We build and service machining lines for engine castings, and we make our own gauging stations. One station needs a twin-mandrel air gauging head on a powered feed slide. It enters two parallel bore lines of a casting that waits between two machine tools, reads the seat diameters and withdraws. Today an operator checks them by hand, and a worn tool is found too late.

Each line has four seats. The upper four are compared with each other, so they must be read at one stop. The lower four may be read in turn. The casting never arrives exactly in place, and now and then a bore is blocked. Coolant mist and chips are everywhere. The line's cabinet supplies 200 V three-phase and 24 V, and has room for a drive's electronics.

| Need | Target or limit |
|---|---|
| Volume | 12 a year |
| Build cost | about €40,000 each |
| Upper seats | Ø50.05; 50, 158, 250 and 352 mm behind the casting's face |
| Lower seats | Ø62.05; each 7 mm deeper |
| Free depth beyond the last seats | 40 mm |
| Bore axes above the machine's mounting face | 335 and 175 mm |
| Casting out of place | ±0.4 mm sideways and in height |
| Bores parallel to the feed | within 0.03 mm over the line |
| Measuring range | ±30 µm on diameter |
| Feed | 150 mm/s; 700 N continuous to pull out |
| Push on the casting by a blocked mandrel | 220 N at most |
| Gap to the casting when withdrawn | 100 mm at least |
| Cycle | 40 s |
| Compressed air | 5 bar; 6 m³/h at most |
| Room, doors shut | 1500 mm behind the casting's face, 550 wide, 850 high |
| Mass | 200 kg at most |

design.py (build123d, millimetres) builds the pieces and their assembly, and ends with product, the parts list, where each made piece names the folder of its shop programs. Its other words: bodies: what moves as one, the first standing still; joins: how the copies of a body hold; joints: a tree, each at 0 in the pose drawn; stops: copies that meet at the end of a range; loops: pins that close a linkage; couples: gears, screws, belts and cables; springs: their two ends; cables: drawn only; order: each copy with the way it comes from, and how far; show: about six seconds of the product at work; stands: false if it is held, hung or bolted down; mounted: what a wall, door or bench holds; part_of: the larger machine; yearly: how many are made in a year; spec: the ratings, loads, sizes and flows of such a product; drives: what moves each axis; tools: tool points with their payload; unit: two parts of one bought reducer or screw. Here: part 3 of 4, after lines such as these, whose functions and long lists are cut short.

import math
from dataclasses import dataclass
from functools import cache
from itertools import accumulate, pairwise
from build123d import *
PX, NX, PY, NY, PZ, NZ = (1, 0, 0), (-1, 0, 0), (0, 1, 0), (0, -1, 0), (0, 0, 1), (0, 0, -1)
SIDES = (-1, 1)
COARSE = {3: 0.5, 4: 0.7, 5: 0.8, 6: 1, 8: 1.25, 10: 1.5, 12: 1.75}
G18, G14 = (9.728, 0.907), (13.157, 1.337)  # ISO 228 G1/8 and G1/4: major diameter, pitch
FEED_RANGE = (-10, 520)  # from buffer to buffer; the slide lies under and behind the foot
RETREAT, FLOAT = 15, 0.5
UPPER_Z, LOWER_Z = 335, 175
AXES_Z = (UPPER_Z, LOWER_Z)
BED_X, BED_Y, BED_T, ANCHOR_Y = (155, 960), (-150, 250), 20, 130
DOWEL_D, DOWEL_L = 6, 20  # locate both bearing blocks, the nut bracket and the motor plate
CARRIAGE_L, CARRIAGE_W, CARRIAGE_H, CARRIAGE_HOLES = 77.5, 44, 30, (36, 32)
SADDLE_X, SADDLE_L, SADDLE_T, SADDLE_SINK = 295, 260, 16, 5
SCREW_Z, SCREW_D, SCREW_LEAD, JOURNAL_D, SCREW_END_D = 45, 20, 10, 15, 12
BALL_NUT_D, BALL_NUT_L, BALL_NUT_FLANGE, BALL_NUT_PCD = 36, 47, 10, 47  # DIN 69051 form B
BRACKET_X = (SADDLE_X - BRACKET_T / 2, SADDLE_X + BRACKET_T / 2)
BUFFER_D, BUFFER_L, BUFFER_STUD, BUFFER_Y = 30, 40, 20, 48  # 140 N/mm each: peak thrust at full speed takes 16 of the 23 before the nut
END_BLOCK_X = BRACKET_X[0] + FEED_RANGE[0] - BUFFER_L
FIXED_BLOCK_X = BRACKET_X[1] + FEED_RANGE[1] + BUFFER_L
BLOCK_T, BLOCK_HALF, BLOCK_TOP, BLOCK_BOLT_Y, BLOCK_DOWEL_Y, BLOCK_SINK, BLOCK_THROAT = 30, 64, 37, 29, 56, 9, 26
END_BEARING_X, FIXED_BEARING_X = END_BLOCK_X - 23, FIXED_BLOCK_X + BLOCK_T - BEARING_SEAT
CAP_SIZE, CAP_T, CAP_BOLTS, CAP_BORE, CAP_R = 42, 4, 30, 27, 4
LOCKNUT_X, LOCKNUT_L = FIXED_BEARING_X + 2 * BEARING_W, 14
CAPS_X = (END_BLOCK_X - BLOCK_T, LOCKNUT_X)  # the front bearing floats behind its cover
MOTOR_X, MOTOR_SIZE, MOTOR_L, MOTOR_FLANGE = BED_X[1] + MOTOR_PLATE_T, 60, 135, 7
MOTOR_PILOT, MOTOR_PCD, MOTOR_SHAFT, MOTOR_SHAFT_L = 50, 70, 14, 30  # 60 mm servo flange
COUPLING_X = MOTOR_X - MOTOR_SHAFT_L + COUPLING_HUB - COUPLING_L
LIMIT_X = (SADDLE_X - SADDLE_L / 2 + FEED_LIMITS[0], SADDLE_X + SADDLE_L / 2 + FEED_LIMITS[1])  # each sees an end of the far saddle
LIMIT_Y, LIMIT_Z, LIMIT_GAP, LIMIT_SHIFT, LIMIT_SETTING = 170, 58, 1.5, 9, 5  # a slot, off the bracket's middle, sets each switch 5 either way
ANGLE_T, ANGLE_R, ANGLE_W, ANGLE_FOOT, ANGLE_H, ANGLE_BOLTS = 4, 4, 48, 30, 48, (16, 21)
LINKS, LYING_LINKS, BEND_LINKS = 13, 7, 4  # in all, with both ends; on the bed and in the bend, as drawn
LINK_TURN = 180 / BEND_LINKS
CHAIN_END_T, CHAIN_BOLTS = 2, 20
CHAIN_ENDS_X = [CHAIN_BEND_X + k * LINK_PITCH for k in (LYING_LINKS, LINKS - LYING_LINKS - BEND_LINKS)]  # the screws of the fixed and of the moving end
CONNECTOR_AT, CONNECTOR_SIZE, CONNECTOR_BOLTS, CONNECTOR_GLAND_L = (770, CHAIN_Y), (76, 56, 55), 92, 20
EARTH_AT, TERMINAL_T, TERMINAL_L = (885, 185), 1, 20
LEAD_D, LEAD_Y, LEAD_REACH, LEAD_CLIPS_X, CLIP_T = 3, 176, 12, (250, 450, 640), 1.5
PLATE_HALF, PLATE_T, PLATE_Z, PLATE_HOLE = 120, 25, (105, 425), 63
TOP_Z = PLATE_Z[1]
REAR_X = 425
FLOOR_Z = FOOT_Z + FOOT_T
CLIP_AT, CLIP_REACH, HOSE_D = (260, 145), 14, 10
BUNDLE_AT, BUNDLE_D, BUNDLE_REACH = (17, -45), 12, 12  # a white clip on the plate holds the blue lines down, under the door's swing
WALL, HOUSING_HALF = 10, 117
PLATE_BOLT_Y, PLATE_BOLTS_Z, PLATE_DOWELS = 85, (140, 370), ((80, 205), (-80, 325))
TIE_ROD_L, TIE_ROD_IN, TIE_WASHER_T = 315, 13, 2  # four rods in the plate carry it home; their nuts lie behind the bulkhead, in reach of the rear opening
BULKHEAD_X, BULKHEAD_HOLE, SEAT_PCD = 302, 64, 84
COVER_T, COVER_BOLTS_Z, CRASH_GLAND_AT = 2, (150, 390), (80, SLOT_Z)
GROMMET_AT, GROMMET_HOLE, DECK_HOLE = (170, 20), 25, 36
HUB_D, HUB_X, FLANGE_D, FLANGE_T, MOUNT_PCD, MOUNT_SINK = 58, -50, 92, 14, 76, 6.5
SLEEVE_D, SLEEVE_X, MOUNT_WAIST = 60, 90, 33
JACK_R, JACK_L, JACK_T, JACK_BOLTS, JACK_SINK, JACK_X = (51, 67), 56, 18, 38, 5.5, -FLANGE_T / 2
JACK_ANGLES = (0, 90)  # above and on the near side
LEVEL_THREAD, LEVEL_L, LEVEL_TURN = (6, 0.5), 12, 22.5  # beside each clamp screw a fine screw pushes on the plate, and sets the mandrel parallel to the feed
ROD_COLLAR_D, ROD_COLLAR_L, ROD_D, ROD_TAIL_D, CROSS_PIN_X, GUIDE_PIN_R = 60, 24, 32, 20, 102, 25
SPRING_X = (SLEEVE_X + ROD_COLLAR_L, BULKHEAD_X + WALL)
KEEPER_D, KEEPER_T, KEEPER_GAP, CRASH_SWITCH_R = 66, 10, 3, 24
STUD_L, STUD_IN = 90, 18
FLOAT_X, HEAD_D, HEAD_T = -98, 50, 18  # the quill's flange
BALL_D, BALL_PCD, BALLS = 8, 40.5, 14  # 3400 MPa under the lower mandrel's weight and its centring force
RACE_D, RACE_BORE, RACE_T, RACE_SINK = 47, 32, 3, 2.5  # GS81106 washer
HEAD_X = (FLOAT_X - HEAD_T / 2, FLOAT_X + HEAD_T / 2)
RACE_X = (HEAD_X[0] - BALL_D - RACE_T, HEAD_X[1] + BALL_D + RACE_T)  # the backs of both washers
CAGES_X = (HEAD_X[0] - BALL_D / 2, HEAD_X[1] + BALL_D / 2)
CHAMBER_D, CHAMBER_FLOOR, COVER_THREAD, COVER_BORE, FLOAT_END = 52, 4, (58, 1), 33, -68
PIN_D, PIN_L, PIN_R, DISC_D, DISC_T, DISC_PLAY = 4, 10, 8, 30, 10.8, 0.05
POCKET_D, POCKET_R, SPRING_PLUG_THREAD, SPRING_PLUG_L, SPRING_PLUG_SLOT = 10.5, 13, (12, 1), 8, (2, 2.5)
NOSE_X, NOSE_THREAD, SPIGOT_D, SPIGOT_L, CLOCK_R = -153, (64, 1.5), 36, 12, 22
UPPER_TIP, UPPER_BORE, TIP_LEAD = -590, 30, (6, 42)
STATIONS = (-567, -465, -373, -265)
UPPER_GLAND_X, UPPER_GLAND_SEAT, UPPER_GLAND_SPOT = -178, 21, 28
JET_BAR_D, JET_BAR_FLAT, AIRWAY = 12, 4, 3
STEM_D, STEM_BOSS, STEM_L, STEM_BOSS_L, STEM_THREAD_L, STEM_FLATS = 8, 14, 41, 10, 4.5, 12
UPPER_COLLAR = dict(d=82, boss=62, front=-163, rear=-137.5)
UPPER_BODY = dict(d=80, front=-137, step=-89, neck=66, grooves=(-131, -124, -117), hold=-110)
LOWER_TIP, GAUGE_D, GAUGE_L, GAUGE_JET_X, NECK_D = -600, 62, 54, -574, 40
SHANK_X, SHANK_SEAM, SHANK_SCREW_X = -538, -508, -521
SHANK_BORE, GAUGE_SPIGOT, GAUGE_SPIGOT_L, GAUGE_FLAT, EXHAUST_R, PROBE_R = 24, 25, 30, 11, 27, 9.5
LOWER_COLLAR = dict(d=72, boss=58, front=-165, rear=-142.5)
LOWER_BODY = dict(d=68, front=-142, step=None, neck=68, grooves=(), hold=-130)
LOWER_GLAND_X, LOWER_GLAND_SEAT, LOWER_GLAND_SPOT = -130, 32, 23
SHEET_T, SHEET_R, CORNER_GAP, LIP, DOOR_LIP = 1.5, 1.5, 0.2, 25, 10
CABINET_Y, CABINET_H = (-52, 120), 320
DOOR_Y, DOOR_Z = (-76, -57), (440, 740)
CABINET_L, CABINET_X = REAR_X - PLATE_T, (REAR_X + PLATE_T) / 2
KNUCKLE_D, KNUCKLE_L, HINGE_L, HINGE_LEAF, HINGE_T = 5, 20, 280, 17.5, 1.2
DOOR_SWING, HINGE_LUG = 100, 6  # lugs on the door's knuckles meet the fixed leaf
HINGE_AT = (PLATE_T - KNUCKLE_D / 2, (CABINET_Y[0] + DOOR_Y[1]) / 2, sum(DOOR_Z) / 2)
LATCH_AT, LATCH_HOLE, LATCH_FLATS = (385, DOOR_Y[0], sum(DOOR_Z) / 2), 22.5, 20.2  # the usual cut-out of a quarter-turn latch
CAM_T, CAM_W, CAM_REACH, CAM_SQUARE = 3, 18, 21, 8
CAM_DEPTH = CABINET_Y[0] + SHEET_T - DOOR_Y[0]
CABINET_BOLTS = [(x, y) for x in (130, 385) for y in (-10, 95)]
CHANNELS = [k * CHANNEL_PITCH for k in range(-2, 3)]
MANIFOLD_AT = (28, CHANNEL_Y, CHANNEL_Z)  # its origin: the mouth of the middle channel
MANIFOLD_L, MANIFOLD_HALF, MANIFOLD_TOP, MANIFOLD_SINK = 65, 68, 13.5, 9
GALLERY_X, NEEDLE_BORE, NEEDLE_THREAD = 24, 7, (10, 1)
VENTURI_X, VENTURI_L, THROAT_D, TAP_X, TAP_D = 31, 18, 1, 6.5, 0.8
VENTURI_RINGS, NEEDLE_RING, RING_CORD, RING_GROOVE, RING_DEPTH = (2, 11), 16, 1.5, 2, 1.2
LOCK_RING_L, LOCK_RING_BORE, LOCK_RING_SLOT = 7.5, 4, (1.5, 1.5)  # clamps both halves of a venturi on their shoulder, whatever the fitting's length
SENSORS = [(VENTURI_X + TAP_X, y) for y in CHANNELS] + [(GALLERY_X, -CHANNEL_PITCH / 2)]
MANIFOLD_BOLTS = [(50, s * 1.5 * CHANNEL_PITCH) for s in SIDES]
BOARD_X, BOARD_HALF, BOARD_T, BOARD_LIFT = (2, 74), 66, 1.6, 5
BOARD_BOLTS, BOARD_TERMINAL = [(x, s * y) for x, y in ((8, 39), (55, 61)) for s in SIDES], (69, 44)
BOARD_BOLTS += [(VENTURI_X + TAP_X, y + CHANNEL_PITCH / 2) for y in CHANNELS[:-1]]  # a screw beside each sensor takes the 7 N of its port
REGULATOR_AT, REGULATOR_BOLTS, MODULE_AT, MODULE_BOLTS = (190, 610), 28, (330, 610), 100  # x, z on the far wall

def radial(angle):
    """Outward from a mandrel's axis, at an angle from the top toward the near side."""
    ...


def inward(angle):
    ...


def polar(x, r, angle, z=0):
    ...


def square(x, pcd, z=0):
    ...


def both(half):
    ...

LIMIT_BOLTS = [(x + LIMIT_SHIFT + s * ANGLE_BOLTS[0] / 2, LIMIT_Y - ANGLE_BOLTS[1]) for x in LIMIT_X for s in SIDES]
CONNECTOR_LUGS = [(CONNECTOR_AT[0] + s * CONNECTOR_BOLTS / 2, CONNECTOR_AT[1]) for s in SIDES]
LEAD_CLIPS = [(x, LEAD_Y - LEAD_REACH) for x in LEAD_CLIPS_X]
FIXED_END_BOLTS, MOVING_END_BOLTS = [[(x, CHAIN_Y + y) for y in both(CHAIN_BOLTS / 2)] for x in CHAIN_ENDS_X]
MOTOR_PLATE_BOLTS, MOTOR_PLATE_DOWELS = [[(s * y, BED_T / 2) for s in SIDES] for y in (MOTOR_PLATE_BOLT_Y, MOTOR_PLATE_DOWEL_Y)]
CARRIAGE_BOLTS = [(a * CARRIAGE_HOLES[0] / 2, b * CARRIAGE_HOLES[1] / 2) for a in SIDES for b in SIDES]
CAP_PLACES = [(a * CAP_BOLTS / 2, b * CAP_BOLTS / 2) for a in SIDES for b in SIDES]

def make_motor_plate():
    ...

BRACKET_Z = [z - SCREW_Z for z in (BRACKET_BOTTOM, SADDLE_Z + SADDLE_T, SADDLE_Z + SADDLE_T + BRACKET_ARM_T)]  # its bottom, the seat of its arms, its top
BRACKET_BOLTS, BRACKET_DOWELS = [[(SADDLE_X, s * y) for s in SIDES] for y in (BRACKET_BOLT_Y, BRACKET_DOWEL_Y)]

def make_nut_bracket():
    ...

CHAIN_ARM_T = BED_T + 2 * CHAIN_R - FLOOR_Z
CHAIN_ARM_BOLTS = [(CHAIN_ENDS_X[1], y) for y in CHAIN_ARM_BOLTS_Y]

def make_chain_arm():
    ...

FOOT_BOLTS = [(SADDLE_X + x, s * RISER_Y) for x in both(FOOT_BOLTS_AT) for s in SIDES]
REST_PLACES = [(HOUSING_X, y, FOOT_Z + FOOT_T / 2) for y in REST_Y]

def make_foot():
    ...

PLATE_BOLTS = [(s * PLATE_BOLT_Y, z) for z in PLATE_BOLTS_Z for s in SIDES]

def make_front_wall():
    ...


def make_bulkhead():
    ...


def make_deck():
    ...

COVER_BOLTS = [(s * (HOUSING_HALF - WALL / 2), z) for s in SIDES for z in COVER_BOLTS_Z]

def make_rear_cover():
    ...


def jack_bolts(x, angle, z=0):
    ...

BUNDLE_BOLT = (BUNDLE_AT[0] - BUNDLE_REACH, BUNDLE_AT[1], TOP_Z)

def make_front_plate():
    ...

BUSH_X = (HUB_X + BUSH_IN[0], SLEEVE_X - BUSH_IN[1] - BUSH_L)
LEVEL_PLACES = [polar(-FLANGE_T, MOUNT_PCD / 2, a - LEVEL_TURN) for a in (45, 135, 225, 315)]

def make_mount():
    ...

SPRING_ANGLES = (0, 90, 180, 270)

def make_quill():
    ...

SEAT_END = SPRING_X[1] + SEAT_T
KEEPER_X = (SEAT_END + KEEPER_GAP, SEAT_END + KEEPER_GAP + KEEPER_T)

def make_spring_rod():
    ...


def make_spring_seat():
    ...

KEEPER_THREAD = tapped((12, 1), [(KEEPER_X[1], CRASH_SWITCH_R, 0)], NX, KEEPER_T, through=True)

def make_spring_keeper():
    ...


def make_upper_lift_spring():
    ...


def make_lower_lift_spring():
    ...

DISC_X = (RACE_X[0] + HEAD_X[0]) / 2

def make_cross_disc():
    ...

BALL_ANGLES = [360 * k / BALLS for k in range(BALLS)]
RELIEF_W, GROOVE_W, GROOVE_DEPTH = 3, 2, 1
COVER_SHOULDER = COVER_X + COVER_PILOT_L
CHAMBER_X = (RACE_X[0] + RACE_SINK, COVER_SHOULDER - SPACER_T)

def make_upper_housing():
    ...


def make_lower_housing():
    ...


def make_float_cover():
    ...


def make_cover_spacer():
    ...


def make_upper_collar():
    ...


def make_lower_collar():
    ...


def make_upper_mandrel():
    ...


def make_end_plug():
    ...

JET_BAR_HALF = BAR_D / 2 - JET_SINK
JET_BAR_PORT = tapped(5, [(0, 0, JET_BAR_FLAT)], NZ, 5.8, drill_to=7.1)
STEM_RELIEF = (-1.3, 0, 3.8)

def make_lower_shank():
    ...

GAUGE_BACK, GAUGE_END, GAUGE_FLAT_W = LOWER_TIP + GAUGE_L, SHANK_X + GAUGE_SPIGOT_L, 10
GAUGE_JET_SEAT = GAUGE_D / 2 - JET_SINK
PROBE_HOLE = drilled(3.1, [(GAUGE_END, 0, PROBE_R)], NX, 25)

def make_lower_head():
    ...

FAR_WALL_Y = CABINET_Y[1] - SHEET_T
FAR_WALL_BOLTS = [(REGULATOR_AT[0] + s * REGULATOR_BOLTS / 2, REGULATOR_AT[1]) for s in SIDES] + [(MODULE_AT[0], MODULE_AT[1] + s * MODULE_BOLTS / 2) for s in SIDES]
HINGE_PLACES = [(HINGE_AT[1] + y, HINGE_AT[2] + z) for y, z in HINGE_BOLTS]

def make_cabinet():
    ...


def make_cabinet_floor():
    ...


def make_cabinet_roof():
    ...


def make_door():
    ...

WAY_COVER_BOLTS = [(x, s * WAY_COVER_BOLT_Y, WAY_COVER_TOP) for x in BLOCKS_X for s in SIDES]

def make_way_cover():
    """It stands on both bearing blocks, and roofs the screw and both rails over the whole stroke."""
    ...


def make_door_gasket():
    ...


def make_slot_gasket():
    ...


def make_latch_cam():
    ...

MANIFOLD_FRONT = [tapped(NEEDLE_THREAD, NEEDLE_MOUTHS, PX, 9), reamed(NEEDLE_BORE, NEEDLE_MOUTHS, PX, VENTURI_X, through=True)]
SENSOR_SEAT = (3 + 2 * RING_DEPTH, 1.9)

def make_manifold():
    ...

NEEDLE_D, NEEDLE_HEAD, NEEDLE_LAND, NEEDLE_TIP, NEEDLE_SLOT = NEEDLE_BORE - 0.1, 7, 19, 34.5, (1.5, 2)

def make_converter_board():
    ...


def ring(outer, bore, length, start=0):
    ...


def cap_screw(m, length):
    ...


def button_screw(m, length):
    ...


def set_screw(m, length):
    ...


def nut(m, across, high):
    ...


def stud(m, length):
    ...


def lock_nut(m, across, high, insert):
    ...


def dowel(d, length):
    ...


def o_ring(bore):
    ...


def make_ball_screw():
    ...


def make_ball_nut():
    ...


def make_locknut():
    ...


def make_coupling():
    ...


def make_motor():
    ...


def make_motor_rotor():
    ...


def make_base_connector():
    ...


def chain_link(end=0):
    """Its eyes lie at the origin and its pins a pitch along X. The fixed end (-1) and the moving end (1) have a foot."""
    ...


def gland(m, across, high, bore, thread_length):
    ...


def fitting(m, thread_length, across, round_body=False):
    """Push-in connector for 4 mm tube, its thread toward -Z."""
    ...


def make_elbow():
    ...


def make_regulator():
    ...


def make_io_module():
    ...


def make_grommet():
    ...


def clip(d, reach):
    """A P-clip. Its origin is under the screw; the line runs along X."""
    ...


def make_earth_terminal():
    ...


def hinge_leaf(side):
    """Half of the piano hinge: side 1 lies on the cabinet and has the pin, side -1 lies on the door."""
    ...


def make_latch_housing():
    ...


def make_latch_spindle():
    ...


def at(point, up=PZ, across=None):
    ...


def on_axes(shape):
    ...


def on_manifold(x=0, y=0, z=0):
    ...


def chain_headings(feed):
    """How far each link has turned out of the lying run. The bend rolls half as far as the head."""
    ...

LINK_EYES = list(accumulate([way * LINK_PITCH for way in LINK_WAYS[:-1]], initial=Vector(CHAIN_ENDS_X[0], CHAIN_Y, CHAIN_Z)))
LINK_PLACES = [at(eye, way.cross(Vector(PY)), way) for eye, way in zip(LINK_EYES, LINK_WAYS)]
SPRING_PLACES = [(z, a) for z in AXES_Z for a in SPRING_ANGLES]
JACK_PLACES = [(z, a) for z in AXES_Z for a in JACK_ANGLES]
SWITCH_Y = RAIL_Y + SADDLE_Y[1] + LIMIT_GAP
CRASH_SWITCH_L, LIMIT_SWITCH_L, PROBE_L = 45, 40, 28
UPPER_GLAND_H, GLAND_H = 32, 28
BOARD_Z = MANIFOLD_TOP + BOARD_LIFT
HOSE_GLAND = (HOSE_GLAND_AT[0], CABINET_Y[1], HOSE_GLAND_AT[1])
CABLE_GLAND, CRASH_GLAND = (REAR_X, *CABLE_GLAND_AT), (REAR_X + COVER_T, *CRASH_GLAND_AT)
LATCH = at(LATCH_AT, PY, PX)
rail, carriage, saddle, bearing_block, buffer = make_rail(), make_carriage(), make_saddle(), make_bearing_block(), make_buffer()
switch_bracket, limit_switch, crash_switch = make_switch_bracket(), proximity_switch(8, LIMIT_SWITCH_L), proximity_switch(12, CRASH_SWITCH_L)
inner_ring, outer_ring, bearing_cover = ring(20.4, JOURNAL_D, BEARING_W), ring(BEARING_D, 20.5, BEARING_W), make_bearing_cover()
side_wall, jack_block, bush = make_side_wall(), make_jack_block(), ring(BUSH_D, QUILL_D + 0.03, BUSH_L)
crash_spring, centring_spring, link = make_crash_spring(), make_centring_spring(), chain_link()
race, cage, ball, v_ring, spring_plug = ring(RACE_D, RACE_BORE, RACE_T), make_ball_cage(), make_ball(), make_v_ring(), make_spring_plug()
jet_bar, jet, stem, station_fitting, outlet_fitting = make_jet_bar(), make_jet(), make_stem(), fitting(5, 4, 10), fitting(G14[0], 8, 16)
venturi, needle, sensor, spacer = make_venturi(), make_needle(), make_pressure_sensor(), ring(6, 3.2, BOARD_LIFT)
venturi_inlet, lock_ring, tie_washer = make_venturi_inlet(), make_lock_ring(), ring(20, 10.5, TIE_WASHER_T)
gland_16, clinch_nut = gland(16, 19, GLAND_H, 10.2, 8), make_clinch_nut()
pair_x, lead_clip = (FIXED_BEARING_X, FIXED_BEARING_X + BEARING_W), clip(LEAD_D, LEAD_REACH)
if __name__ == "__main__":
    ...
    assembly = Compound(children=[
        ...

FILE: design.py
        *[at((x, s * BUFFER_Y, SCREW_Z), way) * buffer for x, way in ((END_BLOCK_X, PX), (FIXED_BLOCK_X, NX)) for s in SIDES],  # Buffer
        Pos(0, 0, SCREW_Z) * make_ball_screw(),  # Ball screw-1
        Pos(BRACKET_X[1], 0, SCREW_Z) * make_ball_nut(),  # Ball nut-1
        Pos(BRACKET_X[0], 0, SCREW_Z) * make_nut_bracket(),  # Nut bracket-1
        *[Pos(x, y, SCREW_Z + BRACKET_Z[2] - BLOCK_SINK) * cap_screw(8, 20) for x, y in BRACKET_BOLTS],  # Nut bracket screw
        *[at(p, PX) * cap_screw(6, 20) for p in square(BRACKET_X[1] + BALL_NUT_FLANGE, BALL_NUT_PCD, SCREW_Z)],  # Ball nut screw
        at((END_BEARING_X, 0, SCREW_Z), PX) * inner_ring,  # Bearing inner ring-1
        at((END_BEARING_X, 0, SCREW_Z), PX) * outer_ring,  # Bearing outer ring-1
        *[at((x, 0, SCREW_Z), PX) * inner_ring for x in pair_x],  # Angular bearing inner ring
        *[at((x, 0, SCREW_Z), PX) * outer_ring for x in pair_x],  # Angular bearing outer ring
        at((END_BEARING_X - 1, 0, SCREW_Z), PX) * ring(19, 14.3, 1),  # Circlip-1
        *[at((x, 0, SCREW_Z), (s, 0, 0), PY) * bearing_cover for x, s in zip(CAPS_X, SIDES)],  # Bearing cover
        *[at((x + s * CAP_T, y, SCREW_Z + z), (s, 0, 0)) * cap_screw(4, 10) for x, s in zip(CAPS_X, SIDES) for y, z in CAP_PLACES],  # Bearing cover screw
        at((LOCKNUT_X, 0, SCREW_Z), PX) * make_locknut(),  # Bearing locknut-1
        Pos(COUPLING_X, 0, SCREW_Z) * make_coupling(),  # Coupling-1
        Pos(BED_X[1], 0, 0) * make_motor_plate(),  # Motor plate-1
        *[at((BED_X[1] - DOWEL_L / 2, y, z), PX) * dowel(DOWEL_D, DOWEL_L) for y, z in MOTOR_PLATE_DOWELS],  # Motor plate dowel
        *[at((MOTOR_X, y, z), PX) * cap_screw(8, 25) for y, z in MOTOR_PLATE_BOLTS],  # Motor plate screw
        Pos(MOTOR_X, 0, SCREW_Z) * make_motor(),  # Feed motor-1
        Pos(MOTOR_X, 0, SCREW_Z) * make_motor_rotor(),  # Feed motor rotor-1
        *[at(p, PX) * cap_screw(5, 16) for p in square(MOTOR_X + MOTOR_FLANGE, MOTOR_PCD, SCREW_Z)],  # Motor screw
        make_way_cover(),  # Way cover-1
        *[Pos(p) * button_screw(5, 10) for p in WAY_COVER_BOLTS],  # Way cover screw
        *[Pos(x + LIMIT_SHIFT, LIMIT_Y, BED_T) * Rot(0, 0, 180) * switch_bracket for x in LIMIT_X],  # Switch bracket
        *[Pos(x, y, BED_T + ANGLE_T) * cap_screw(5, 10) for x, y in LIMIT_BOLTS],  # Switch bracket screw
        *[at((x, SWITCH_Y, LIMIT_Z), PY) * limit_switch for x in LIMIT_X],  # Limit switch
        *[at((x, y, LIMIT_Z), way, PX) * nut(8, 13, 4) for x in LIMIT_X for y, way in ((LIMIT_Y - ANGLE_T, NY), (LIMIT_Y, PY))],  # Limit switch nut
        Pos(*CONNECTOR_AT, BED_T) * make_base_connector(),  # Base connector-1
        *[Pos(x, y, BED_T + 5) * cap_screw(5, 12) for x, y in CONNECTOR_LUGS],  # Connector screw
        Pos(*EARTH_AT, BED_T) * Rot(0, 0, 180) * make_earth_terminal(),  # Earth terminal-1
        Pos(*EARTH_AT, BED_T + TERMINAL_T) * cap_screw(5, 10),  # Earth screw-1
        *[Pos(x, y, BED_T) * lead_clip for x, y in LEAD_CLIPS],  # Lead clip
        *[Pos(x, y, BED_T + CLIP_T) * cap_screw(5, 10) for x, y in LEAD_CLIPS],  # Lead clip screw
        LINK_PLACES[0] * chain_link(-1),  # Chain fixed end-1
        *[place * link for place in LINK_PLACES[1:-1]],  # Chain link
        LINK_PLACES[-1] * chain_link(1),  # Chain moving end-1
        *[Pos(x, y, BED_T + CHAIN_END_T) * button_screw(5, 10) for x, y in FIXED_END_BOLTS],  # Fixed end screw
        *[Pos(x, y, FLOOR_Z + CHAIN_ARM_T + CHAIN_END_T) * button_screw(5, 10) for x, y in MOVING_END_BOLTS],  # Moving end screw
        Pos(CHAIN_ENDS_X[1], 0, FLOOR_Z) * make_chain_arm(),  # Chain arm-1
        *[Pos(x, y, FLOOR_Z + CHAIN_ARM_T) * cap_screw(6, 35) for x, y in CHAIN_ARM_BOLTS],  # Chain arm screw

        make_foot(),  # Foot-1
        *[Pos(0, s * (HOUSING_HALF - WALL / 2)) * side_wall for s in SIDES],  # Side wall
        Pos(PLATE_T, 0) * make_front_wall(),  # Front wall-1
        Pos(BULKHEAD_X, 0) * make_bulkhead(),  # Bulkhead-1
        make_deck(),  # Deck-1
        *[Pos(x, y, FLOOR_Z) * cap_screw(12, 40) for x, y in FOOT_BOLTS],  # Foot screw
        *[at(p, NX) * cap_screw(6, 12) for p in REST_PLACES],  # Rest screw
        Pos(*CLIP_AT, FLOOR_Z) * clip(HOSE_D, CLIP_REACH),  # Hose clip-1
        Pos(*CLIP_AT, FLOOR_Z + CLIP_T) * cap_screw(5, 10),  # Hose clip screw-1
        Pos(REAR_X, 0) * make_rear_cover(),  # Rear cover-1
        *[at((REAR_X + COVER_T, y, z), PX) * button_screw(5, 10) for y, z in COVER_BOLTS],  # Rear cover screw
        make_front_plate(),  # Front plate-1
        *[at((PLATE_T - WALL, y, z), PX) * dowel(8, 2 * WALL) for y, z in PLATE_DOWELS],  # Plate dowel
        *[at((PLATE_T - TIE_ROD_IN + TIE_ROD_L, y, z), PX) * stud(10, TIE_ROD_L) for y, z in PLATE_BOLTS],  # Tie rod
        *[at((BULKHEAD_X + WALL, y, z), PX) * tie_washer for y, z in PLATE_BOLTS],  # Tie rod washer
        *[at((BULKHEAD_X + WALL + TIE_WASHER_T, y, z), PX) * lock_nut(10, 16, 8.4, 3) for y, z in PLATE_BOLTS],  # Tie rod nut
        Pos(BUNDLE_BOLT) * Rot(0, 0, -90) * clip(BUNDLE_D, BUNDLE_REACH),  # Bundle clip-1
        Pos(BUNDLE_BOLT) * Pos(0, 0, CLIP_T) * cap_screw(5, 10),  # Bundle clip screw-1

        *on_axes(make_mount()),  # Mount
        *[at(p, NX) * cap_screw(6, 20) for z in AXES_Z for p in square(MOUNT_SINK - FLANGE_T, MOUNT_PCD, z)],  # Mount screw
        *[at((-LEVEL_L, y, z + dz), NX) * set_screw(LEVEL_THREAD[0], LEVEL_L) for z in AXES_Z for _, y, dz in LEVEL_PLACES],  # Levelling screw
        *[at((x, 0, z), PX) * bush for z in AXES_Z for x in BUSH_X],  # Ball bush
        *[at((SLEEVE_X - 10, 0, z + GUIDE_PIN_R), PX) * dowel(5, 32) for z in AXES_Z],  # Guide pin
        *[Pos(0, 0, z) * Rot(a, 0, 0) * jack_block for z, a in JACK_PLACES],  # Jack block
        *[at(p, NX) * cap_screw(5, 20) for z, a in JACK_PLACES for p in jack_bolts(JACK_SINK - JACK_T, a, z)],  # Jack block screw
        *[at(polar(JACK_X, JACK_R[1], a, z), radial(a)) * cap_screw(6, 30) for z, a in JACK_PLACES],  # Jack screw
        *[at(polar(JACK_X, JACK_R[0], a, z), inward(a), radial(a + 90)) * nut(6, 10, 3) for z, a in JACK_PLACES],  # Jack nut
        *on_axes(make_quill()),  # Quill
        *on_axes(make_spring_rod()),  # Spring rod
        *[at((CROSS_PIN_X, -25, z), PY) * dowel(6, 50) for z in AXES_Z],  # Cross pin
        *[at((SPRING_X[0], 0, z), PX) * crash_spring for z in AXES_Z],  # Crash spring
        *on_axes(make_spring_seat()),  # Spring seat
        *[at(p, PX) * cap_screw(6, 20) for z in AXES_Z for p in square(SEAT_END, SEAT_PCD, z)],  # Spring seat screw
        *[at((KEEPER_X[0] - STUD_IN + STUD_L, 0, z), PX) * stud(10, STUD_L) for z in AXES_Z],  # Keeper stud
        *on_axes(make_spring_keeper()),  # Spring keeper
        *[at((KEEPER_X[1], 0, z), PX) * lock_nut(10, 16, 8.4, 3) for z in AXES_Z],  # Keeper nut
        *[at((KEEPER_X[0], CRASH_SWITCH_R, z), PX) * crash_switch for z in AXES_Z],  # Crash switch
        *[at((KEEPER_X[1], CRASH_SWITCH_R, z), PX) * nut(12, 18, 6) for z in AXES_Z],  # Crash switch nut

        Pos(0, 0, UPPER_Z) * make_upper_housing(),  # Upper housing-1
        Pos(0, 0, LOWER_Z) * make_lower_housing(),  # Lower housing-1
        *on_axes(make_float_cover()),  # Float cover
        *[at((x, 0, z), PX) * race for z in AXES_Z for x in (RACE_X[0], RACE_X[1] - RACE_T)],  # Thrust washer
        *[Pos(x, 0, z) * cage for z in AXES_Z for x in CAGES_X],  # Ball cage
        *[Pos(polar(x, BALL_PCD / 2, a, z)) * ball for z in AXES_Z for x in CAGES_X for a in BALL_ANGLES],  # Ball
        *on_axes(Pos(CHAMBER_X[1], 0) * make_cover_spacer()),  # Cover spacer
        *on_axes(Pos(DISC_X, 0) * make_cross_disc()),  # Cross disc
        *[at((HEAD_X[0] - PIN_L / 2, s * PIN_R, z), PX) * dowel(PIN_D, PIN_L) for z in AXES_Z for s in SIDES],  # Quill pin
        *[at((RACE_X[0] - CHAMBER_FLOOR, 0, z + s * PIN_R), PX) * dowel(PIN_D, PIN_L) for z in AXES_Z for s in SIDES],  # Housing pin
        Pos(FLOAT_X, 0, UPPER_Z + POCKET_R) * make_upper_lift_spring(),  # Upper lift spring-1
        Pos(FLOAT_X, 0, LOWER_Z + POCKET_R) * make_lower_lift_spring(),  # Lower lift spring-1
        *[at(polar(FLOAT_X, POCKET_R, a, z), radial(a)) * centring_spring for z, a in SPRING_PLACES if a != 0],  # Centring spring
        *[at(polar(FLOAT_X, CHAMBER_D / 2, a, z), PX, radial(a)) * spring_plug for z, a in SPRING_PLACES],  # Spring plug
        *[at((FLOAT_END, 0, z), PX) * v_ring for z in AXES_Z],  # V-ring
        *[at((NOSE_X - 4, 0, z + CLOCK_R), PX) * dowel(PIN_D, PIN_L) for z in AXES_Z],  # Clocking pin

        Pos(0, 0, UPPER_Z) * make_upper_mandrel(),  # Upper mandrel-1
        Pos(0, 0, UPPER_Z) * make_upper_collar(),  # Upper collar-1
        Pos(UPPER_TIP, 0, UPPER_Z) * make_end_plug(),  # End plug-1
        *[at((x, 0, UPPER_Z), PX, PY) * jet_bar for x in STATIONS],  # Jet bar
        *[at((x, s * JET_BAR_HALF, UPPER_Z), PZ, (0, s, 0)) * jet for x in STATIONS for s in SIDES],  # Jet
        *[Pos(x + JET_BAR_FLAT, 0, UPPER_Z) * stem for x in STATIONS],  # Stem
        *[at((x + JET_BAR_FLAT + STEM_L, 0, UPPER_Z), PX) * station_fitting for x in STATIONS],  # Station fitting

        Pos(UPPER_GLAND_X, 0, UPPER_Z + UPPER_GLAND_SEAT) * Rot(0, 0, 30) * gland(20, 24, UPPER_GLAND_H, 14.5, 6),  # Upper gland-1
        Pos(0, 0, LOWER_Z) * make_lower_shank(),  # Lower shank-1
        Pos(0, 0, LOWER_Z) * make_lower_collar(),  # Lower collar-1
        Pos(0, 0, LOWER_Z) * make_lower_head(),  # Lower head-1
        *[at((GAUGE_JET_X, s * GAUGE_JET_SEAT, LOWER_Z), PZ, (0, s, 0)) * jet for s in SIDES],  # Jet
        at((SHANK_SCREW_X, -GAUGE_FLAT - 12, LOWER_Z), NY) * set_screw(8, 12),  # Head screw-1
        at((GAUGE_END, 0, LOWER_Z), PX) * fitting(G18[0], 6, 13, round_body=True),  # Head fitting-1
        at((GAUGE_END - PROBE_HOLE.depth, 0, LOWER_Z + PROBE_R), PX) * ring(3, 0, PROBE_L),  # Temperature probe-1
        at((LOWER_GLAND_X, -LOWER_GLAND_SEAT, LOWER_Z), NY, PZ) * gland_16,  # Lower gland-1

        make_cabinet(),  # Cabinet-1
        make_cabinet_floor(),  # Cabinet floor-1
        at((CABINET_X, CABINET_Y[1], TOP_Z + CABINET_H), NZ, NX) * make_cabinet_roof(),  # Cabinet roof-1
        *[Pos(x, y, TOP_Z + SHEET_T) * button_screw(6, 10) for x, y in CABINET_BOLTS],  # Cabinet screw
        Pos(*GROMMET_AT, TOP_Z) * make_grommet(),  # Grommet-1
        at((CABINET_X, CABINET_Y[0], sum(DOOR_Z) / 2), NY, PX) * make_door_gasket(),  # Door gasket-1
        make_door(),  # Door-1
        Pos(HINGE_AT) * hinge_leaf(1),  # Hinge fixed leaf-1
        Pos(HINGE_AT) * hinge_leaf(-1),  # Hinge door leaf-1
        *[at((PLATE_T + SHEET_T, y, z), PX) * clinch_nut for y, z in HINGE_PLACES],  # Clinch nut
        *[at((PLATE_T - HINGE_T, y, z), NX) * button_screw(3, 6) for y, z in HINGE_PLACES],  # Hinge screw
        LATCH * make_latch_housing(),  # Latch housing-1
        LATCH * make_latch_spindle(),  # Latch spindle-1
        LATCH * Pos(0, 0, SHEET_T) * nut(22, 27, 5),  # Latch nut-1
        LATCH * Pos(0, 0, CAM_DEPTH) * make_latch_cam(),  # Latch cam-1
        LATCH * Pos(0, 0, CAM_DEPTH + CAM_T) * button_screw(5, 10),  # Latch screw-1
        at(HOSE_GLAND, PY) * gland_16,  # Gland-1
        at(CABLE_GLAND, PX) * gland_16,  # Gland-2
        at(CRASH_GLAND, PX) * gland_16,  # Crash gland-1
        *[at(Vector(p) + Vector(way) * wall, way) * nut(16, 22, 5) for p, way, wall in ((HOSE_GLAND, NY, SHEET_T), (CABLE_GLAND, NX, SHEET_T), (CRASH_GLAND, NX, COVER_T))],  # Gland nut
        Pos(REGULATOR_AT[0], FAR_WALL_Y, REGULATOR_AT[1]) * make_regulator(),  # Filter regulator-1
        Pos(MODULE_AT[0], FAR_WALL_Y, MODULE_AT[1]) * make_io_module(),  # IO module-1
        *[at((x, CABINET_Y[1], z), PY) * button_screw(4, 8) for x, z in FAR_WALL_BOLTS],  # Wall screw
        Pos(MANIFOLD_AT) * make_manifold(),  # Manifold-1
        at(MANIFOLD_AT, NX, PY) * make_slot_gasket(),  # Slot gasket-1
        *[Pos(on_manifold(x, y, MANIFOLD_TOP - MANIFOLD_SINK)) * cap_screw(6, 60) for x, y in MANIFOLD_BOLTS],  # Manifold screw
        *[Pos(on_manifold(0, y)) * needle for y in CHANNELS],  # Needle
        *[at(on_manifold(NEEDLE_RING, y), PX) * o_ring(4.5) for y in CHANNELS],  # Needle O-ring
        *[Pos(on_manifold(VENTURI_X, y)) * venturi_inlet for y in CHANNELS],  # Venturi inlet
        *[Pos(on_manifold(VENTURI_X, y)) * venturi for y in CHANNELS],  # Venturi
        *[at(on_manifold(VENTURI_X + VENTURI_RINGS[0], y), PX) * o_ring(6.5) for y in CHANNELS],  # Venturi front O-ring
        *[at(on_manifold(VENTURI_X + VENTURI_RINGS[1], y), PX) * o_ring(7.5) for y in CHANNELS],  # Venturi rear O-ring
        *[Pos(on_manifold(VENTURI_X + VENTURI_L, y)) * lock_ring for y in CHANNELS],  # Lock ring
        *[at(on_manifold(MANIFOLD_L, y), PX) * outlet_fitting for y in CHANNELS],  # Outlet fitting
        at(on_manifold(GALLERY_X, -MANIFOLD_HALF), NY, PX) * make_elbow(),  # Supply elbow-1
        at(on_manifold(GALLERY_X, MANIFOLD_HALF), PY) * set_screw(G18[0], 6),  # Gallery plug-1
        *[Pos(on_manifold(x, y, MANIFOLD_TOP - SENSOR_SEAT[1] + RING_CORD / 2)) * o_ring(3) for x, y in SENSORS],  # Sensor O-ring
        *[Pos(on_manifold(x, y, MANIFOLD_TOP)) * sensor for x, y in SENSORS],  # Pressure sensor
        *[Pos(on_manifold(x, y, MANIFOLD_TOP)) * spacer for x, y in BOARD_BOLTS],  # Board spacer
        Pos(on_manifold(z=BOARD_Z)) * make_converter_board(),  # Converter board-1
        *[Pos(on_manifold(x, y, BOARD_Z + BOARD_T)) * cap_screw(3, 12) for x, y in BOARD_BOLTS],  # Board screw
    ])


# ================================================================== product
BLUE, BLACK, BRIGHT, TUBE = "#8fc1ee paint", "blackened steel", "polished steel", "#15176b plastic"


def made(name, material, finish, *threads):
    return {name: {"folder": name.lower().replace(" ", "_"), "material": material, "finish": finish, **({"threads": list(threads)} if threads else {})}}


def bought(name, what, finish=None, material=None, grams=None, *threads):
    given = {"bought": what, "finish": finish, "material": material, "grams": grams, "threads": list(threads)}
    return {name: {key: value for key, value in given.items() if value}}


def thread(male, size, start, end):
    """start and end are points, or heights on the piece's Z axis."""
    d, pitch = size if isinstance(size, tuple) else (size, COARSE[size])
    start, end = [p if isinstance(p, tuple) else (0, 0, p) for p in (start, end)]
    return {"male": male, "d": d, "pitch": pitch, "from": start, "to": end}


def along_x(male, size, start, end, y=0):
    return thread(male, size, (start, y, 0), (end, y, 0))


def housing_threads(d, front, **_):
    plugs = [thread(False, SPRING_PLUG_THREAD, polar(FLOAT_X, d / 2, a), polar(FLOAT_X, CHAMBER_D / 2, a)) for a in SPRING_ANGLES]
    return along_x(True, NOSE_THREAD, NOSE_X, front - RELIEF_W), along_x(False, COVER_THREAD, FLOAT_END, CHAMBER_X[1] + RELIEF_W), *plugs


def copies(name, *numbers):
    """copies("Pin", 4) is Pin-1 to Pin-4, and copies("Pin", 3, 4) is Pin-3 and Pin-4."""
    return [f"{name}-{k}" for k in range(numbers[0] if len(numbers) > 1 else 1, numbers[-1] + 1)]


def share(name, k, each):
    """The copies that belong to the k-th unit, where each unit has `each`."""
    return copies(name, (k - 1) * each + 1, k * each)


def put(names, way=None, travel=None, **more):
    return {"put": [names] if isinstance(names, str) else names, **({"from": way, "travel": travel} if way else {}), **more}


def group(name, *steps):
    return {"group": name, "steps": list(steps)}


UNITS = ((1, "upper", UPPER_Z), (2, "lower", LOWER_Z))
S235, C45, CRMO, CASE, DC01, BRASS = "mild steel S235", "steel C45", "alloy steel 42CrMo4", "case-hardening steel 16MnCr5", "steel DC01", "brass C360"
INOX, CHROME_STEEL = "stainless steel 303", "stainless steel 420"
SERVO = "AC servo motor 60 mm flange 400 W 200 V 1.27 Nm 3000 rpm with 24 V brake and absolute encoder"
ANGULAR = "angular contact ball bearing 7002 2RS, 15x32x9, matched face to face"
BALL_SCREW = "ball screw 20x10 C5 with machined ends and flange nut, with wipers and long-term lubrication unit"
CHAIN = "energy chain, 25x38 inside, pitch 46, bend radius 60, with end brackets and tie-wrap combs"
HINGE, QUARTER_TURN = "steel piano stop hinge 35x280, 100 degrees", "quarter-turn latch 22 mm with spring detent"

PIECES = (
    made("Bed", S235, BLACK) | made("Saddle", S235, BLACK) | made("Bearing block", C45, BLACK) | made("Bearing cover", S235, BLACK)
    | made("Motor plate", C45, BLACK) | made("Nut bracket", C45, BLACK) | made("Switch bracket", S235, "zinc steel")
    | made("Way cover", DC01, "#2a2c2e paint") | made("Chain arm", S235, BLACK)
    | made("Foot", S235, BLUE) | made("Side wall", S235, BLUE) | made("Front wall", S235, BLUE) | made("Bulkhead", S235, BLUE) | made("Deck", S235, BLUE)
    | made("Rear cover", DC01, BLUE) | made("Front plate", C45, "#85878a steel")
    | made("Mount", CRMO, BLACK) | made("Jack block", C45, BLACK) | made("Quill", CASE, BRIGHT) | made("Spring rod", C45, BLACK)
    | made("Spring seat", C45, BLACK) | made("Spring keeper", C45, BLACK, along_x(False, KEEPER_THREAD.thread[:2], *KEEPER_X[::-1], CRASH_SWITCH_R))
    | made("Crash spring", "spring steel", BLACK) | made("Centring spring", "spring steel", BLACK)
    | made("Upper lift spring", "spring steel", BLACK) | made("Lower lift spring", "spring steel", BLACK)
    | made("Cross disc", "phosphor bronze", "bronze") | made("Ball cage", "phosphor bronze", "bronze")
    | made("Spring plug", C45, BLACK, along_x(True, SPRING_PLUG_THREAD, 0, SPRING_PLUG_L))
    | made("Upper housing", CRMO, BLACK, *housing_threads(**UPPER_BODY)) | made("Lower housing", CRMO, BLACK, *housing_threads(**LOWER_BODY))
    | made("Float cover", CRMO, BLACK, along_x(True, COVER_THREAD, COVER_SHOULDER, FLOAT_END)) | made("Cover spacer", CRMO, "steel")
    | made("Upper collar", CRMO, BRIGHT, along_x(False, NOSE_THREAD, UPPER_COLLAR["rear"], NOSE_X))
    | made("Lower collar", CRMO, "#55504e steel", along_x(False, NOSE_THREAD, LOWER_COLLAR["rear"], NOSE_X))
    | made("Upper mandrel", CASE, BRIGHT) | made("End plug", C45, BLACK) | made("Jet", CHROME_STEEL, "stainless steel")
    | made("Jet bar", CHROME_STEEL, "stainless steel", thread(False, 5, JET_BAR_FLAT, JET_BAR_FLAT - JET_BAR_PORT.thread[2]))
    | made("Stem", INOX, "stainless steel", along_x(True, 5, -STEM_THREAD_L, STEM_RELIEF[0]))
    | made("Lower shank", CRMO, BLACK) | made("Lower head", CASE, BRIGHT)
    | made("Cabinet", DC01, BLUE) | made("Cabinet floor", DC01, BLUE) | made("Cabinet roof", DC01, BLUE)
    | made("Door", DC01, BLUE) | made("Door gasket", "foam", "dark grey foam") | made("Slot gasket", "foam", "dark grey foam") | made("Latch cam", S235, "zinc steel")
    | made("Manifold", "aluminium 6061-T6", "black anodised aluminium", *[along_x(False, NEEDLE_THREAD, 0, MANIFOLD_FRONT[0].thread[2], y) for y in CHANNELS])
    | made("Venturi inlet", BRASS, "brass") | made("Venturi", BRASS, "brass") | made("Lock ring", BRASS, "brass", along_x(True, G14, 0, LOCK_RING_L))
    | made("Needle", BRASS, "brass", along_x(True, NEEDLE_THREAD, 0, NEEDLE_HEAD))
    | made("Converter board", "FR4", "green plastic")

    | bought("Rail", "profile rail HGR20 x 800", "steel", "steel", 1770)
    | bought("Carriage", "linear guide carriage HGH20CA with wipers and long-term lubrication", "steel", "steel", 300, *[thread(False, 5, (x, y, CARRIAGE_H), (x, y, CARRIAGE_H - 6)) for x, y in CARRIAGE_BOLTS])
    | bought("Ball screw", BALL_SCREW, "steel", "steel", 1600, along_x(True, (JOURNAL_D, 1), LOCKNUT_X - 1, LOCKNUT_X + 16))
    | bought("Ball nut", BALL_SCREW, "steel", "steel", 350)
    | bought("Bearing inner ring", "BEARING 6002") | bought("Bearing outer ring", "BEARING 6002")
    | bought("Angular bearing inner ring", ANGULAR, "steel", "steel", 11) | bought("Angular bearing outer ring", ANGULAR, "steel", "steel", 21)
    | bought("Circlip", "circlip DIN 471 15x1", BLACK, "spring steel", 1)
    | bought("Bearing locknut", "bearing locknut M15x1 with brass lock pad", BLACK, "steel", 20, thread(False, (JOURNAL_D, 1), 0, LOCKNUT_L))
    | bought("Coupling", "clamp jaw coupling 30x35, bores 12 and 14, 7 Nm", "aluminium", "aluminium", 50)
    | bought("Feed motor", SERVO, "black paint", "aluminium", 1540) | bought("Feed motor rotor", SERVO, "steel", "steel", 160)
    | bought("Buffer", "rubber buffer 30x40, 70 Shore A, with M8 stud", "black rubber", "rubber NBR", 55, thread(True, 8, 0, -BUFFER_STUD))
    | bought("Limit switch", "inductive proximity switch M8x1, 2 mm, PNP NC 24 V", "nickel", "brass", 20, thread(True, (8, 1), 0, LIMIT_SWITCH_L - 5))
    | bought("Crash switch", "inductive proximity switch M12x1, 4 mm flush, PNP NO 24 V", "nickel", "brass", 35, thread(True, (12, 1), 0, CRASH_SWITCH_L - 5))
    | bought("Base connector", "junction housing with glands and a keyed modular socket 10B: 16 A power with earth, encoder, signal and air", "grey paint", "aluminium", 380)
    | bought("Earth terminal", "ring terminal M5 for 2.5 mm2", "tin", "copper", 1)
    | bought("Lead clip", "P-clip for 3 mm lead", "zinc steel", "steel", 3)
    | bought("Chain fixed end", CHAIN, "black plastic", "PA6-GF30", 40) | bought("Chain link", CHAIN, "black plastic", "PA6-GF30", 32) | bought("Chain moving end", CHAIN, "black plastic", "PA6-GF30", 40)
    | bought("Ball bush", "linear ball bushing KH3050-PP, 30x40x50", "steel", "steel", 95)
    | bought("Thrust washer", "hardened flat thrust washer GS81106, 32x47x3", "steel", "steel", 21)
    | bought("Levelling screw", "fine-thread set screw M6x0.5x12 with locking patch", BLACK, "steel", 2, thread(True, LEVEL_THREAD, 0, -LEVEL_L))
    | bought("V-ring", "V-ring seal VA-30 NBR", "black rubber", "rubber NBR", 3)
    | bought("Station fitting", "push-in fitting M5 for 4 mm tube", "nickel", "brass", 5, thread(True, 5, 0, -4))
    | bought("Head fitting", "push-in fitting G1/8 for 4 mm tube, round body", "nickel", "brass", 9, thread(True, G18, 0, -6))
    | bought("Outlet fitting", "push-in fitting G1/4 for 4 mm tube", "nickel", "brass", 18, thread(True, G14, 0, -8))
    | bought("Supply elbow", "swivel push-in elbow G1/8 for 8 mm tube", "nickel", "brass", 16, thread(True, G18, 0, -6))
    | bought("Gallery plug", "sealing plug G1/8 with hexagon socket", "nickel", "brass", 3, thread(True, G18, 0, -6))
    | bought("Upper gland", "cable gland M20x1.5 with insert for four 4 mm tubes", "white plastic", "PA6", 12, thread(True, (20, 1.5), 0, -6))
    | bought("Lower gland", "cable gland M16x1.5 with insert for two 4 mm lines", "white plastic", "PA6", 8, thread(True, (16, 1.5), 0, -8))
    | bought("Gland", "cable gland M16x1.5", "white plastic", "PA6", 8, thread(True, (16, 1.5), 0, -8))
    | bought("Crash gland", "cable gland M16x1.5 with insert for two 4 mm lines", "white plastic", "PA6", 8, thread(True, (16, 1.5), 0, -8))
    | bought("Gland nut", "gland locknut M16x1.5", "white plastic", "PA6", 2, thread(False, (16, 1.5), 0, 5))
    | bought("Temperature probe", "Pt100 sleeve probe 3x28 with lead", "stainless steel", "stainless steel 304", 2)
    | bought("Hose clip", "P-clip for 10 mm hose", "zinc steel", "steel", 6) | bought("Bundle clip", "nylon P-clip for 12 mm", "white plastic", "PA6", 1)
    | bought("Grommet", "rubber membrane grommet for 25 mm hole", "black rubber", "rubber NBR", 3)
    | bought("Hinge fixed leaf", HINGE, BLUE, "steel", 68) | bought("Hinge door leaf", HINGE, BLUE, "steel", 58)
    | bought("Latch housing", QUARTER_TURN, "chrome", "zinc", 35, thread(True, (22, 1.5), 0, 18))
    | bought("Latch spindle", QUARTER_TURN, "chrome", "zinc", 25, thread(False, 5, CAM_DEPTH + CAM_T - 0.2, CAM_DEPTH + CAM_T - 11))
    | bought("Latch nut", "thin nut M22x1.5", "zinc steel", "steel", 10, thread(False, (22, 1.5), 0, 5))
    | bought("Filter regulator", "precision filter regulator G1/4, 5 micron, set to 2.2 bar, with check valve, gauge and push-in ports", "grey paint", "aluminium", 420,
             *[thread(False, 4, (s * REGULATOR_BOLTS / 2, 0, 0), (s * REGULATOR_BOLTS / 2, -8, 0)) for s in SIDES])
    | bought("IO module", "fieldbus I/O module 24 V 2 W with digital, Pt100 and RS-485 ports on M12", "dark grey plastic", "PA6", 260,
             *[thread(False, 4, (0, 0, s * MODULE_BOLTS / 2), (0, -8, s * MODULE_BOLTS / 2)) for s in SIDES])
    | bought("Pressure sensor", "piezoresistive pressure sensor ABP 4 bar gauge, analogue 5 V", "black plastic", "PA6-GF30", 1)
    | bought("Board spacer", "spacer sleeve 6x3.2x5", "aluminium", "aluminium", 0.3)
)
STANDARD = {
    "ISO4762 M3x12": ["Board screw"], "ISO4762 M4x10": ["Bearing cover screw"], "ISO4762 M5x10": ["Switch bracket screw", "Hose clip screw", "Bundle clip screw", "Lead clip screw", "Earth screw"],
    "ISO4762 M5x12": ["Connector screw"],
    "ISO4762 M5x16": ["Rail screw", "Saddle screw", "Motor screw"], "ISO4762 M5x20": ["Jack block screw"],
    "ISO4762 M6x20": ["Ball nut screw", "Mount screw", "Spring seat screw"], "ISO4762 M6x30": ["Jack screw"], "ISO4762 M6x35": ["Chain arm screw"], "ISO4762 M6x60": ["Manifold screw"],
    "ISO4762 M8x20": ["Nut bracket screw"], "ISO4762 M8x25": ["Motor plate screw"], "ISO4762 M8x70": ["Block screw"], "ISO4762 M12x40": ["Foot screw"],
    "CLINCH M3": ["Clinch nut"], "ISO7380 M3x6": ["Hinge screw"], "ISO7380 M4x8": ["Wall screw"], "ISO7380 M6x10": ["Cabinet screw"],
    "ISO7380 M5x10": ["Rear cover screw", "Latch screw", "Way cover screw", "Fixed end screw", "Moving end screw"],
    "ISO4026 M8x12": ["Head screw"], "BALL 8": ["Ball"], "ROD M10x90": ["Keeper stud"], "ROD M10x315": ["Tie rod"], "ISO7089 M10": ["Tie rod washer"],
    "ISO4035 M6": ["Jack nut"], "ISO4035 M8x1": ["Limit switch nut"], "ISO4035 M12x1": ["Crash switch nut"], "ISO7040 M10": ["Keeper nut", "Tie rod nut"],
    "ISO2338 4x10": ["Quill pin", "Housing pin", "Clocking pin"], "ISO2338 5x32": ["Guide pin"], "ISO2338 6x50": ["Cross pin"], "ISO2338 8x20": ["Plate dowel"],
    "ISO2338 6x20": ["Block dowel", "Saddle dowel", "Motor plate dowel"],
    "ORING 3x1.5": ["Sensor O-ring"], "ORING 4.5x1.5": ["Needle O-ring"], "ORING 6.5x1.5": ["Venturi front O-ring"], "ORING 7.5x1.5": ["Venturi rear O-ring"],
}
for size, names in STANDARD.items():
    for name in names:
        PIECES |= bought(name, size, BLACK if size.startswith(("ISO4762", "ISO4026", "ISO4035 M6")) else None)
PIECES |= bought("Rest screw", "ISO4762 M6x12", "zinc steel")
PIECES["Upper mandrel"]["inside"] = BLACK  # left as it comes from the furnace

HEAD_BODY = {"Carriage": 4, "Saddle": 2, "Saddle screw": 16, "Saddle dowel": 2, "Ball nut": 1, "Nut bracket": 1, "Ball nut screw": 4, "Nut bracket screw": 2,
             "Foot": 1, "Side wall": 2, "Front wall": 1, "Bulkhead": 1, "Deck": 1, "Foot screw": 4, "Rest screw": 2, "Hose clip": 1, "Hose clip screw": 1,
             "Chain arm": 1, "Chain arm screw": 2, "Chain moving end": 1, "Moving end screw": 2, "Rear cover": 1, "Rear cover screw": 4, "Crash gland": 1,
             "Front plate": 1, "Plate dowel": 2, "Tie rod": 4, "Tie rod washer": 4, "Tie rod nut": 4, "Bundle clip": 1, "Bundle clip screw": 1,
             "Mount": 2, "Mount screw": 8, "Levelling screw": 8, "Ball bush": 4, "Guide pin": 2, "Jack block": 4, "Jack block screw": 8, "Jack screw": 4, "Jack nut": 4,
             "Crash spring": 2, "Spring seat": 2, "Spring seat screw": 8,
             "Cabinet": 1, "Cabinet floor": 1, "Cabinet roof": 1, "Cabinet screw": 4, "Grommet": 1, "Door gasket": 1, "Hinge fixed leaf": 1, "Clinch nut": 3, "Hinge screw": 3,
             "Gland": 2, "Gland nut": 3, "Filter regulator": 1, "IO module": 1, "Wall screw": 4,
             "Manifold": 1, "Slot gasket": 1, "Manifold screw": 2, "Needle": 5, "Needle O-ring": 5, "Venturi inlet": 5, "Venturi": 5, "Venturi front O-ring": 5, "Venturi rear O-ring": 5,
             "Lock ring": 5, "Outlet fitting": 5, "Supply elbow": 1, "Gallery plug": 1,
             "Sensor O-ring": 6, "Pressure sensor": 6, "Board spacer": 8, "Converter board": 1, "Board screw": 8}
CHAIN_BODIES = ["bed", *[f"link {k}" for k in range(1, LINKS - 1)], "head"]
BODIES = {
    "bed": ["Bed-1"],
    "screw": ["Ball screw-1", "Bearing inner ring-1", *copies("Angular bearing inner ring", 2), "Circlip-1", "Bearing locknut-1", "Coupling-1", "Feed motor rotor-1"],
    "head": [copy for name, count in HEAD_BODY.items() for copy in copies(name, count)],
    "door": ["Door-1", "Hinge door leaf-1", "Latch housing-1", "Latch nut-1"],
    "latch": ["Latch spindle-1", "Latch cam-1", "Latch screw-1"],
    "upper mandrel": ["Upper housing-1", "Upper collar-1", "Upper mandrel-1", "End plug-1", "Upper gland-1", *copies("Jet bar", 4), *copies("Jet", 8), *copies("Stem", 4), *copies("Station fitting", 4)],
    "lower mandrel": ["Lower housing-1", "Lower collar-1", "Lower shank-1", "Lower head-1", "Lower gland-1", *copies("Jet", 9, 10), "Head screw-1", "Head fitting-1", "Temperature probe-1"],
    **{body: [link] for body, link in zip(CHAIN_BODIES[1:], copies("Chain link", LINKS - 2))},
}
# Set screws, studs, spring plugs and stems go in with medium threadlocker, and fittings with sealant; only their threads are listed
JOINS = [
    *[[inner, "Ball screw-1", "press"] for inner in ("Bearing inner ring-1", *copies("Angular bearing inner ring", 2))],
    ["Circlip-1", "Ball screw-1", "snap"], ["Coupling-1", "Ball screw-1", "clamp"], ["Coupling-1", "Feed motor rotor-1", "clamp"],
    # MAG fillet welds; the deck is welded from below, before the near wall goes on, so that the cabinet lies flat
    *[[a, b, "weld"] for a in ("Front wall-1", "Bulkhead-1") for b in ("Foot-1", "Side wall-1", "Side wall-2", "Deck-1")],
    ["Side wall-1", "Foot-1", "weld"], ["Side wall-2", "Foot-1", "weld"], ["Deck-1", "Side wall-2", "weld"],
    # TIG seams and tacks
    ["Cabinet floor-1", "Cabinet-1", "weld"], ["Cabinet roof-1", "Cabinet-1", "weld"], ["Hinge door leaf-1", "Door-1", "weld"],
    *[[clinch, "Cabinet-1", "press"] for clinch in copies("Clinch nut", 3)],
    *[[pin, "Front wall-1", "press"] for pin in copies("Plate dowel", 2)],
    *[[pin, "Bed-1", "press"] for pin in copies("Block dowel", 4) + copies("Motor plate dowel", 2)],
    *[[f"Saddle dowel-{k}", f"Saddle-{k}", "press"] for k in (1, 2)],
    ["End plug-1", "Upper mandrel-1", "glue"], ["Temperature probe-1", "Lower head-1", "glue"], ["Door gasket-1", "Cabinet-1", "glue"], ["Slot gasket-1", "Manifold-1", "glue"],
    *[[bar, "Upper mandrel-1", "press"] for bar in copies("Jet bar", 4)],
    *[[jet, f"Jet bar-{k}", "press"] for k in range(1, 5) for jet in share("Jet", k, 2)],
    *[[jet, "Lower head-1", "press"] for jet in copies("Jet", 9, 10)],
    *[[sensor, "Converter board-1", "solder"] for sensor in copies("Pressure sensor", 6)],
]
CHAIN_BENDS, LINK_PLAY = [b - a for a, b in pairwise(chain_headings(0))], 2
JOINTS = [
    {"name": "feed", "type": "slide", "on": "bed", "moves": "head", "at": (SADDLE_X, 0, SCREW_Z), "axis": PX, "range": FEED_RANGE},
    {"name": "screw", "type": "hinge", "on": "bed", "moves": "screw", "at": (FIXED_BLOCK_X, 0, SCREW_Z), "axis": PX},
    {"name": "door", "type": "hinge", "on": "head", "moves": "door", "at": HINGE_AT, "axis": NZ, "range": (0, DOOR_SWING), "after": {"latch": 90}, "holds_by": "hand"},
    {"name": "latch", "type": "hinge", "on": "door", "moves": "latch", "at": LATCH_AT, "axis": PY, "range": (0, 90), "holds_by": ["Latch housing-1", "Latch spindle-1"]},
    *[{"name": f"chain {k}", "type": "hinge", "on": CHAIN_BODIES[k - 1], "moves": CHAIN_BODIES[k], "at": tuple(LINK_EYES[k]), "axis": PY,
       "range": (-LINK_PLAY - bent, LINK_TURN + LINK_PLAY - bent), "limp": True} for k, bent in enumerate(CHAIN_BENDS[:-1], 1)],
]
STOPS = [{"joint": "feed", "at": end, "between": ["Nut bracket-1", buffer]} for end, buffer in zip(FEED_RANGE, ("Buffer-1", "Buffer-3"))]
STOPS += [{"joint": "door", "at": DOOR_SWING, "between": ["Hinge door leaf-1", "Hinge fixed leaf-1"]}]
SPRINGS, FLOAT_STEPS, CRASH_STEPS = [], {}, []

for k, side, z in UNITS:
    quill, disc, mandrel, housing = f"{side} quill", f"{side} disc", f"{side} mandrel", f"{side.title()} housing-1"
    springs, plugs = [f"{side.title()} lift spring-1", *share("Centring spring", k, 3)], share("Spring plug", k, 4)
    balls = [share("Ball", j, BALLS) for j in (2 * k - 1, 2 * k)]
    cages, washers, quill_pins, housing_pins = share("Ball cage", k, 2), share("Thrust washer", k, 2), share("Quill pin", k, 2), share("Housing pin", k, 2)
    BODIES[quill] = [f"{name}-{k}" for name in ("Quill", "Spring rod", "Cross pin", "Keeper stud", "Spring keeper", "Keeper nut", "Crash switch", "Crash switch nut", "V-ring")]
    BODIES[quill] += [cages[1], *balls[1], *quill_pins, *springs]
    BODIES[disc] = [f"Cross disc-{k}", cages[0], *balls[0]]
    BODIES[mandrel] += [f"Float cover-{k}", f"Cover spacer-{k}", f"Clocking pin-{k}", *washers, *housing_pins, *plugs]
    JOINS += [[bush, f"Mount-{k}", "press"] for bush in share("Ball bush", k, 2)] + [[f"Guide pin-{k}", f"Mount-{k}", "press"], [f"Cross pin-{k}", f"Spring rod-{k}", "press"]]
    JOINS += [[pin, f"Quill-{k}", "press"] for pin in quill_pins] + [[pin, housing, "press"] for pin in housing_pins + [f"Clocking pin-{k}"]]
    JOINS += [[f"V-ring-{k}", f"Quill-{k}", "press"]]  # it is stretched on, and holds by its own tension
    JOINTS += [
        {"name": f"{side} retreat", "type": "slide", "on": "head", "moves": quill, "at": (0, 0, z), "axis": PX, "range": (0, RETREAT)},
        {"name": f"{side} side float", "type": "slide", "on": quill, "moves": disc, "at": (DISC_X, 0, z), "axis": PY, "range": both(FLOAT)},
        {"name": f"{side} lift float", "type": "slide", "on": disc, "moves": mandrel, "at": (DISC_X, 0, z), "axis": PZ, "range": both(FLOAT)},
    ]
    STOPS += [{"joint": f"{side} retreat", "at": end, "between": [f"Spring rod-{k}", f"{stop}-{k}"]} for end, stop in ((0, "Mount"), (RETREAT, "Spring seat"))]
    STOPS += [{"joint": f"{side} {way} float", "at": end, "between": [f"Cross disc-{k}", pins[0]]} for way, pins in (("side", quill_pins), ("lift", housing_pins)) for end in both(FLOAT)]
    SPRINGS += [{"copy": f"Crash spring-{k}", "from": [quill, (SPRING_X[0], 0, z)], "to": ["head", (SPRING_X[1], 0, z)]}]
    SPRINGS += [{"copy": spring, "from": [quill, polar(FLOAT_X, POCKET_R, a, z)], "to": [mandrel, polar(FLOAT_X, CHAMBER_D / 2, a, z)]} for spring, a in zip(springs, SPRING_ANGLES)]
    FLOAT_STEPS[side] = [
        group(f"{side} bushes", put(f"Mount-{k}"), put(f"Ball bush-{2 * k - 1}", NX, 60), put(f"Ball bush-{2 * k}", PX, 60), put(f"Guide pin-{k}", PX, 20),
              put(share("Levelling screw", k, 4), NX, 50)),
        put(f"@{side} bushes", NX, 120), put(share("Mount screw", k, 4), NX, 70),
        *[step for j, a in zip((2 * k - 1, 2 * k), JACK_ANGLES) for step in (
            put(f"Jack block-{j}", NX, 60), put(share("Jack block screw", j, 2), NX, 70), put(f"Jack nut-{j}", NX, 60), put(f"Jack screw-{j}", radial(a), 35))],
        group(f"{side} pins", put(f"Quill-{k}"), put(quill_pins, NX, 15)),
        *[group(f"{side} {row} row", put(cage), put(row_balls, PX, 15)) for row, cage, row_balls in zip(("front", "rear"), cages, balls)],
        group(f"{side} float", put(housing), put(housing_pins, PX, 60), put(f"Clocking pin-{k}", NX, 15), put(washers[0], PX, 60), put(f"Cross disc-{k}", PX, 60),
              put(f"@{side} front row", PX, 60), put(f"@{side} pins", PX, 60),
              *[put(part, PX, 215) for part in (f"@{side} rear row", washers[1], f"Cover spacer-{k}", f"Float cover-{k}", f"V-ring-{k}")],
              *[put(part, radial(a), 35) for spring, plug, a in zip(springs, plugs, SPRING_ANGLES) for part in (spring, plug)]),
        put(f"@{side} float", NX, 215), put(f"Spring rod-{k}", PX, 40), put(f"Cross pin-{k}", NY, 65), put(f"Keeper stud-{k}", PX, 30),
    ]
    CRASH_STEPS += [put(f"Crash spring-{k}", PX, 320), put(f"Spring seat-{k}", PX, 130), put(f"Spring keeper-{k}", PX, 110), put(f"Keeper nut-{k}", PX, 100),
                    put(share("Spring seat screw", k, 4), PX, 130), put(f"Crash switch-{k}", PX, 110), put(f"Crash switch nut-{k}", PX, 100)]

ORDER = [
    put("Bed-1"), put(copies("Block dowel", 4), PZ, 15), put(copies("Motor plate dowel", 2), PX, 15), put(copies("Rail", 2), PZ, 30), put(copies("Rail screw", 28), PZ, 30),
    put(["Carriage-2", "Carriage-4"], NX, 290), put(["Carriage-1", "Carriage-3"], NX, 110),
    *[group(f"limit {k}", put(f"Switch bracket-{k}"), put(f"Limit switch-{k}", PY, 20), put(f"Limit switch nut-{2 * k - 1}", NY, 15), put(f"Limit switch nut-{2 * k}", PY, 35)) for k in (1, 2)],
    put("@limit 1", PZ, 30), put("@limit 2", PZ, 30), put(copies("Switch bracket screw", 4), PZ, 70),
    put(copies("Saddle", 2), PZ, 30), put(copies("Saddle screw", 16), PZ, 50), put(copies("Saddle dowel", 2), PZ, 40),
    group("front block", put("Bearing block-1"), put(copies("Buffer", 2), PX, 25)), group("rear block", put("Bearing block-2"), put(copies("Buffer", 3, 4), NX, 25)),
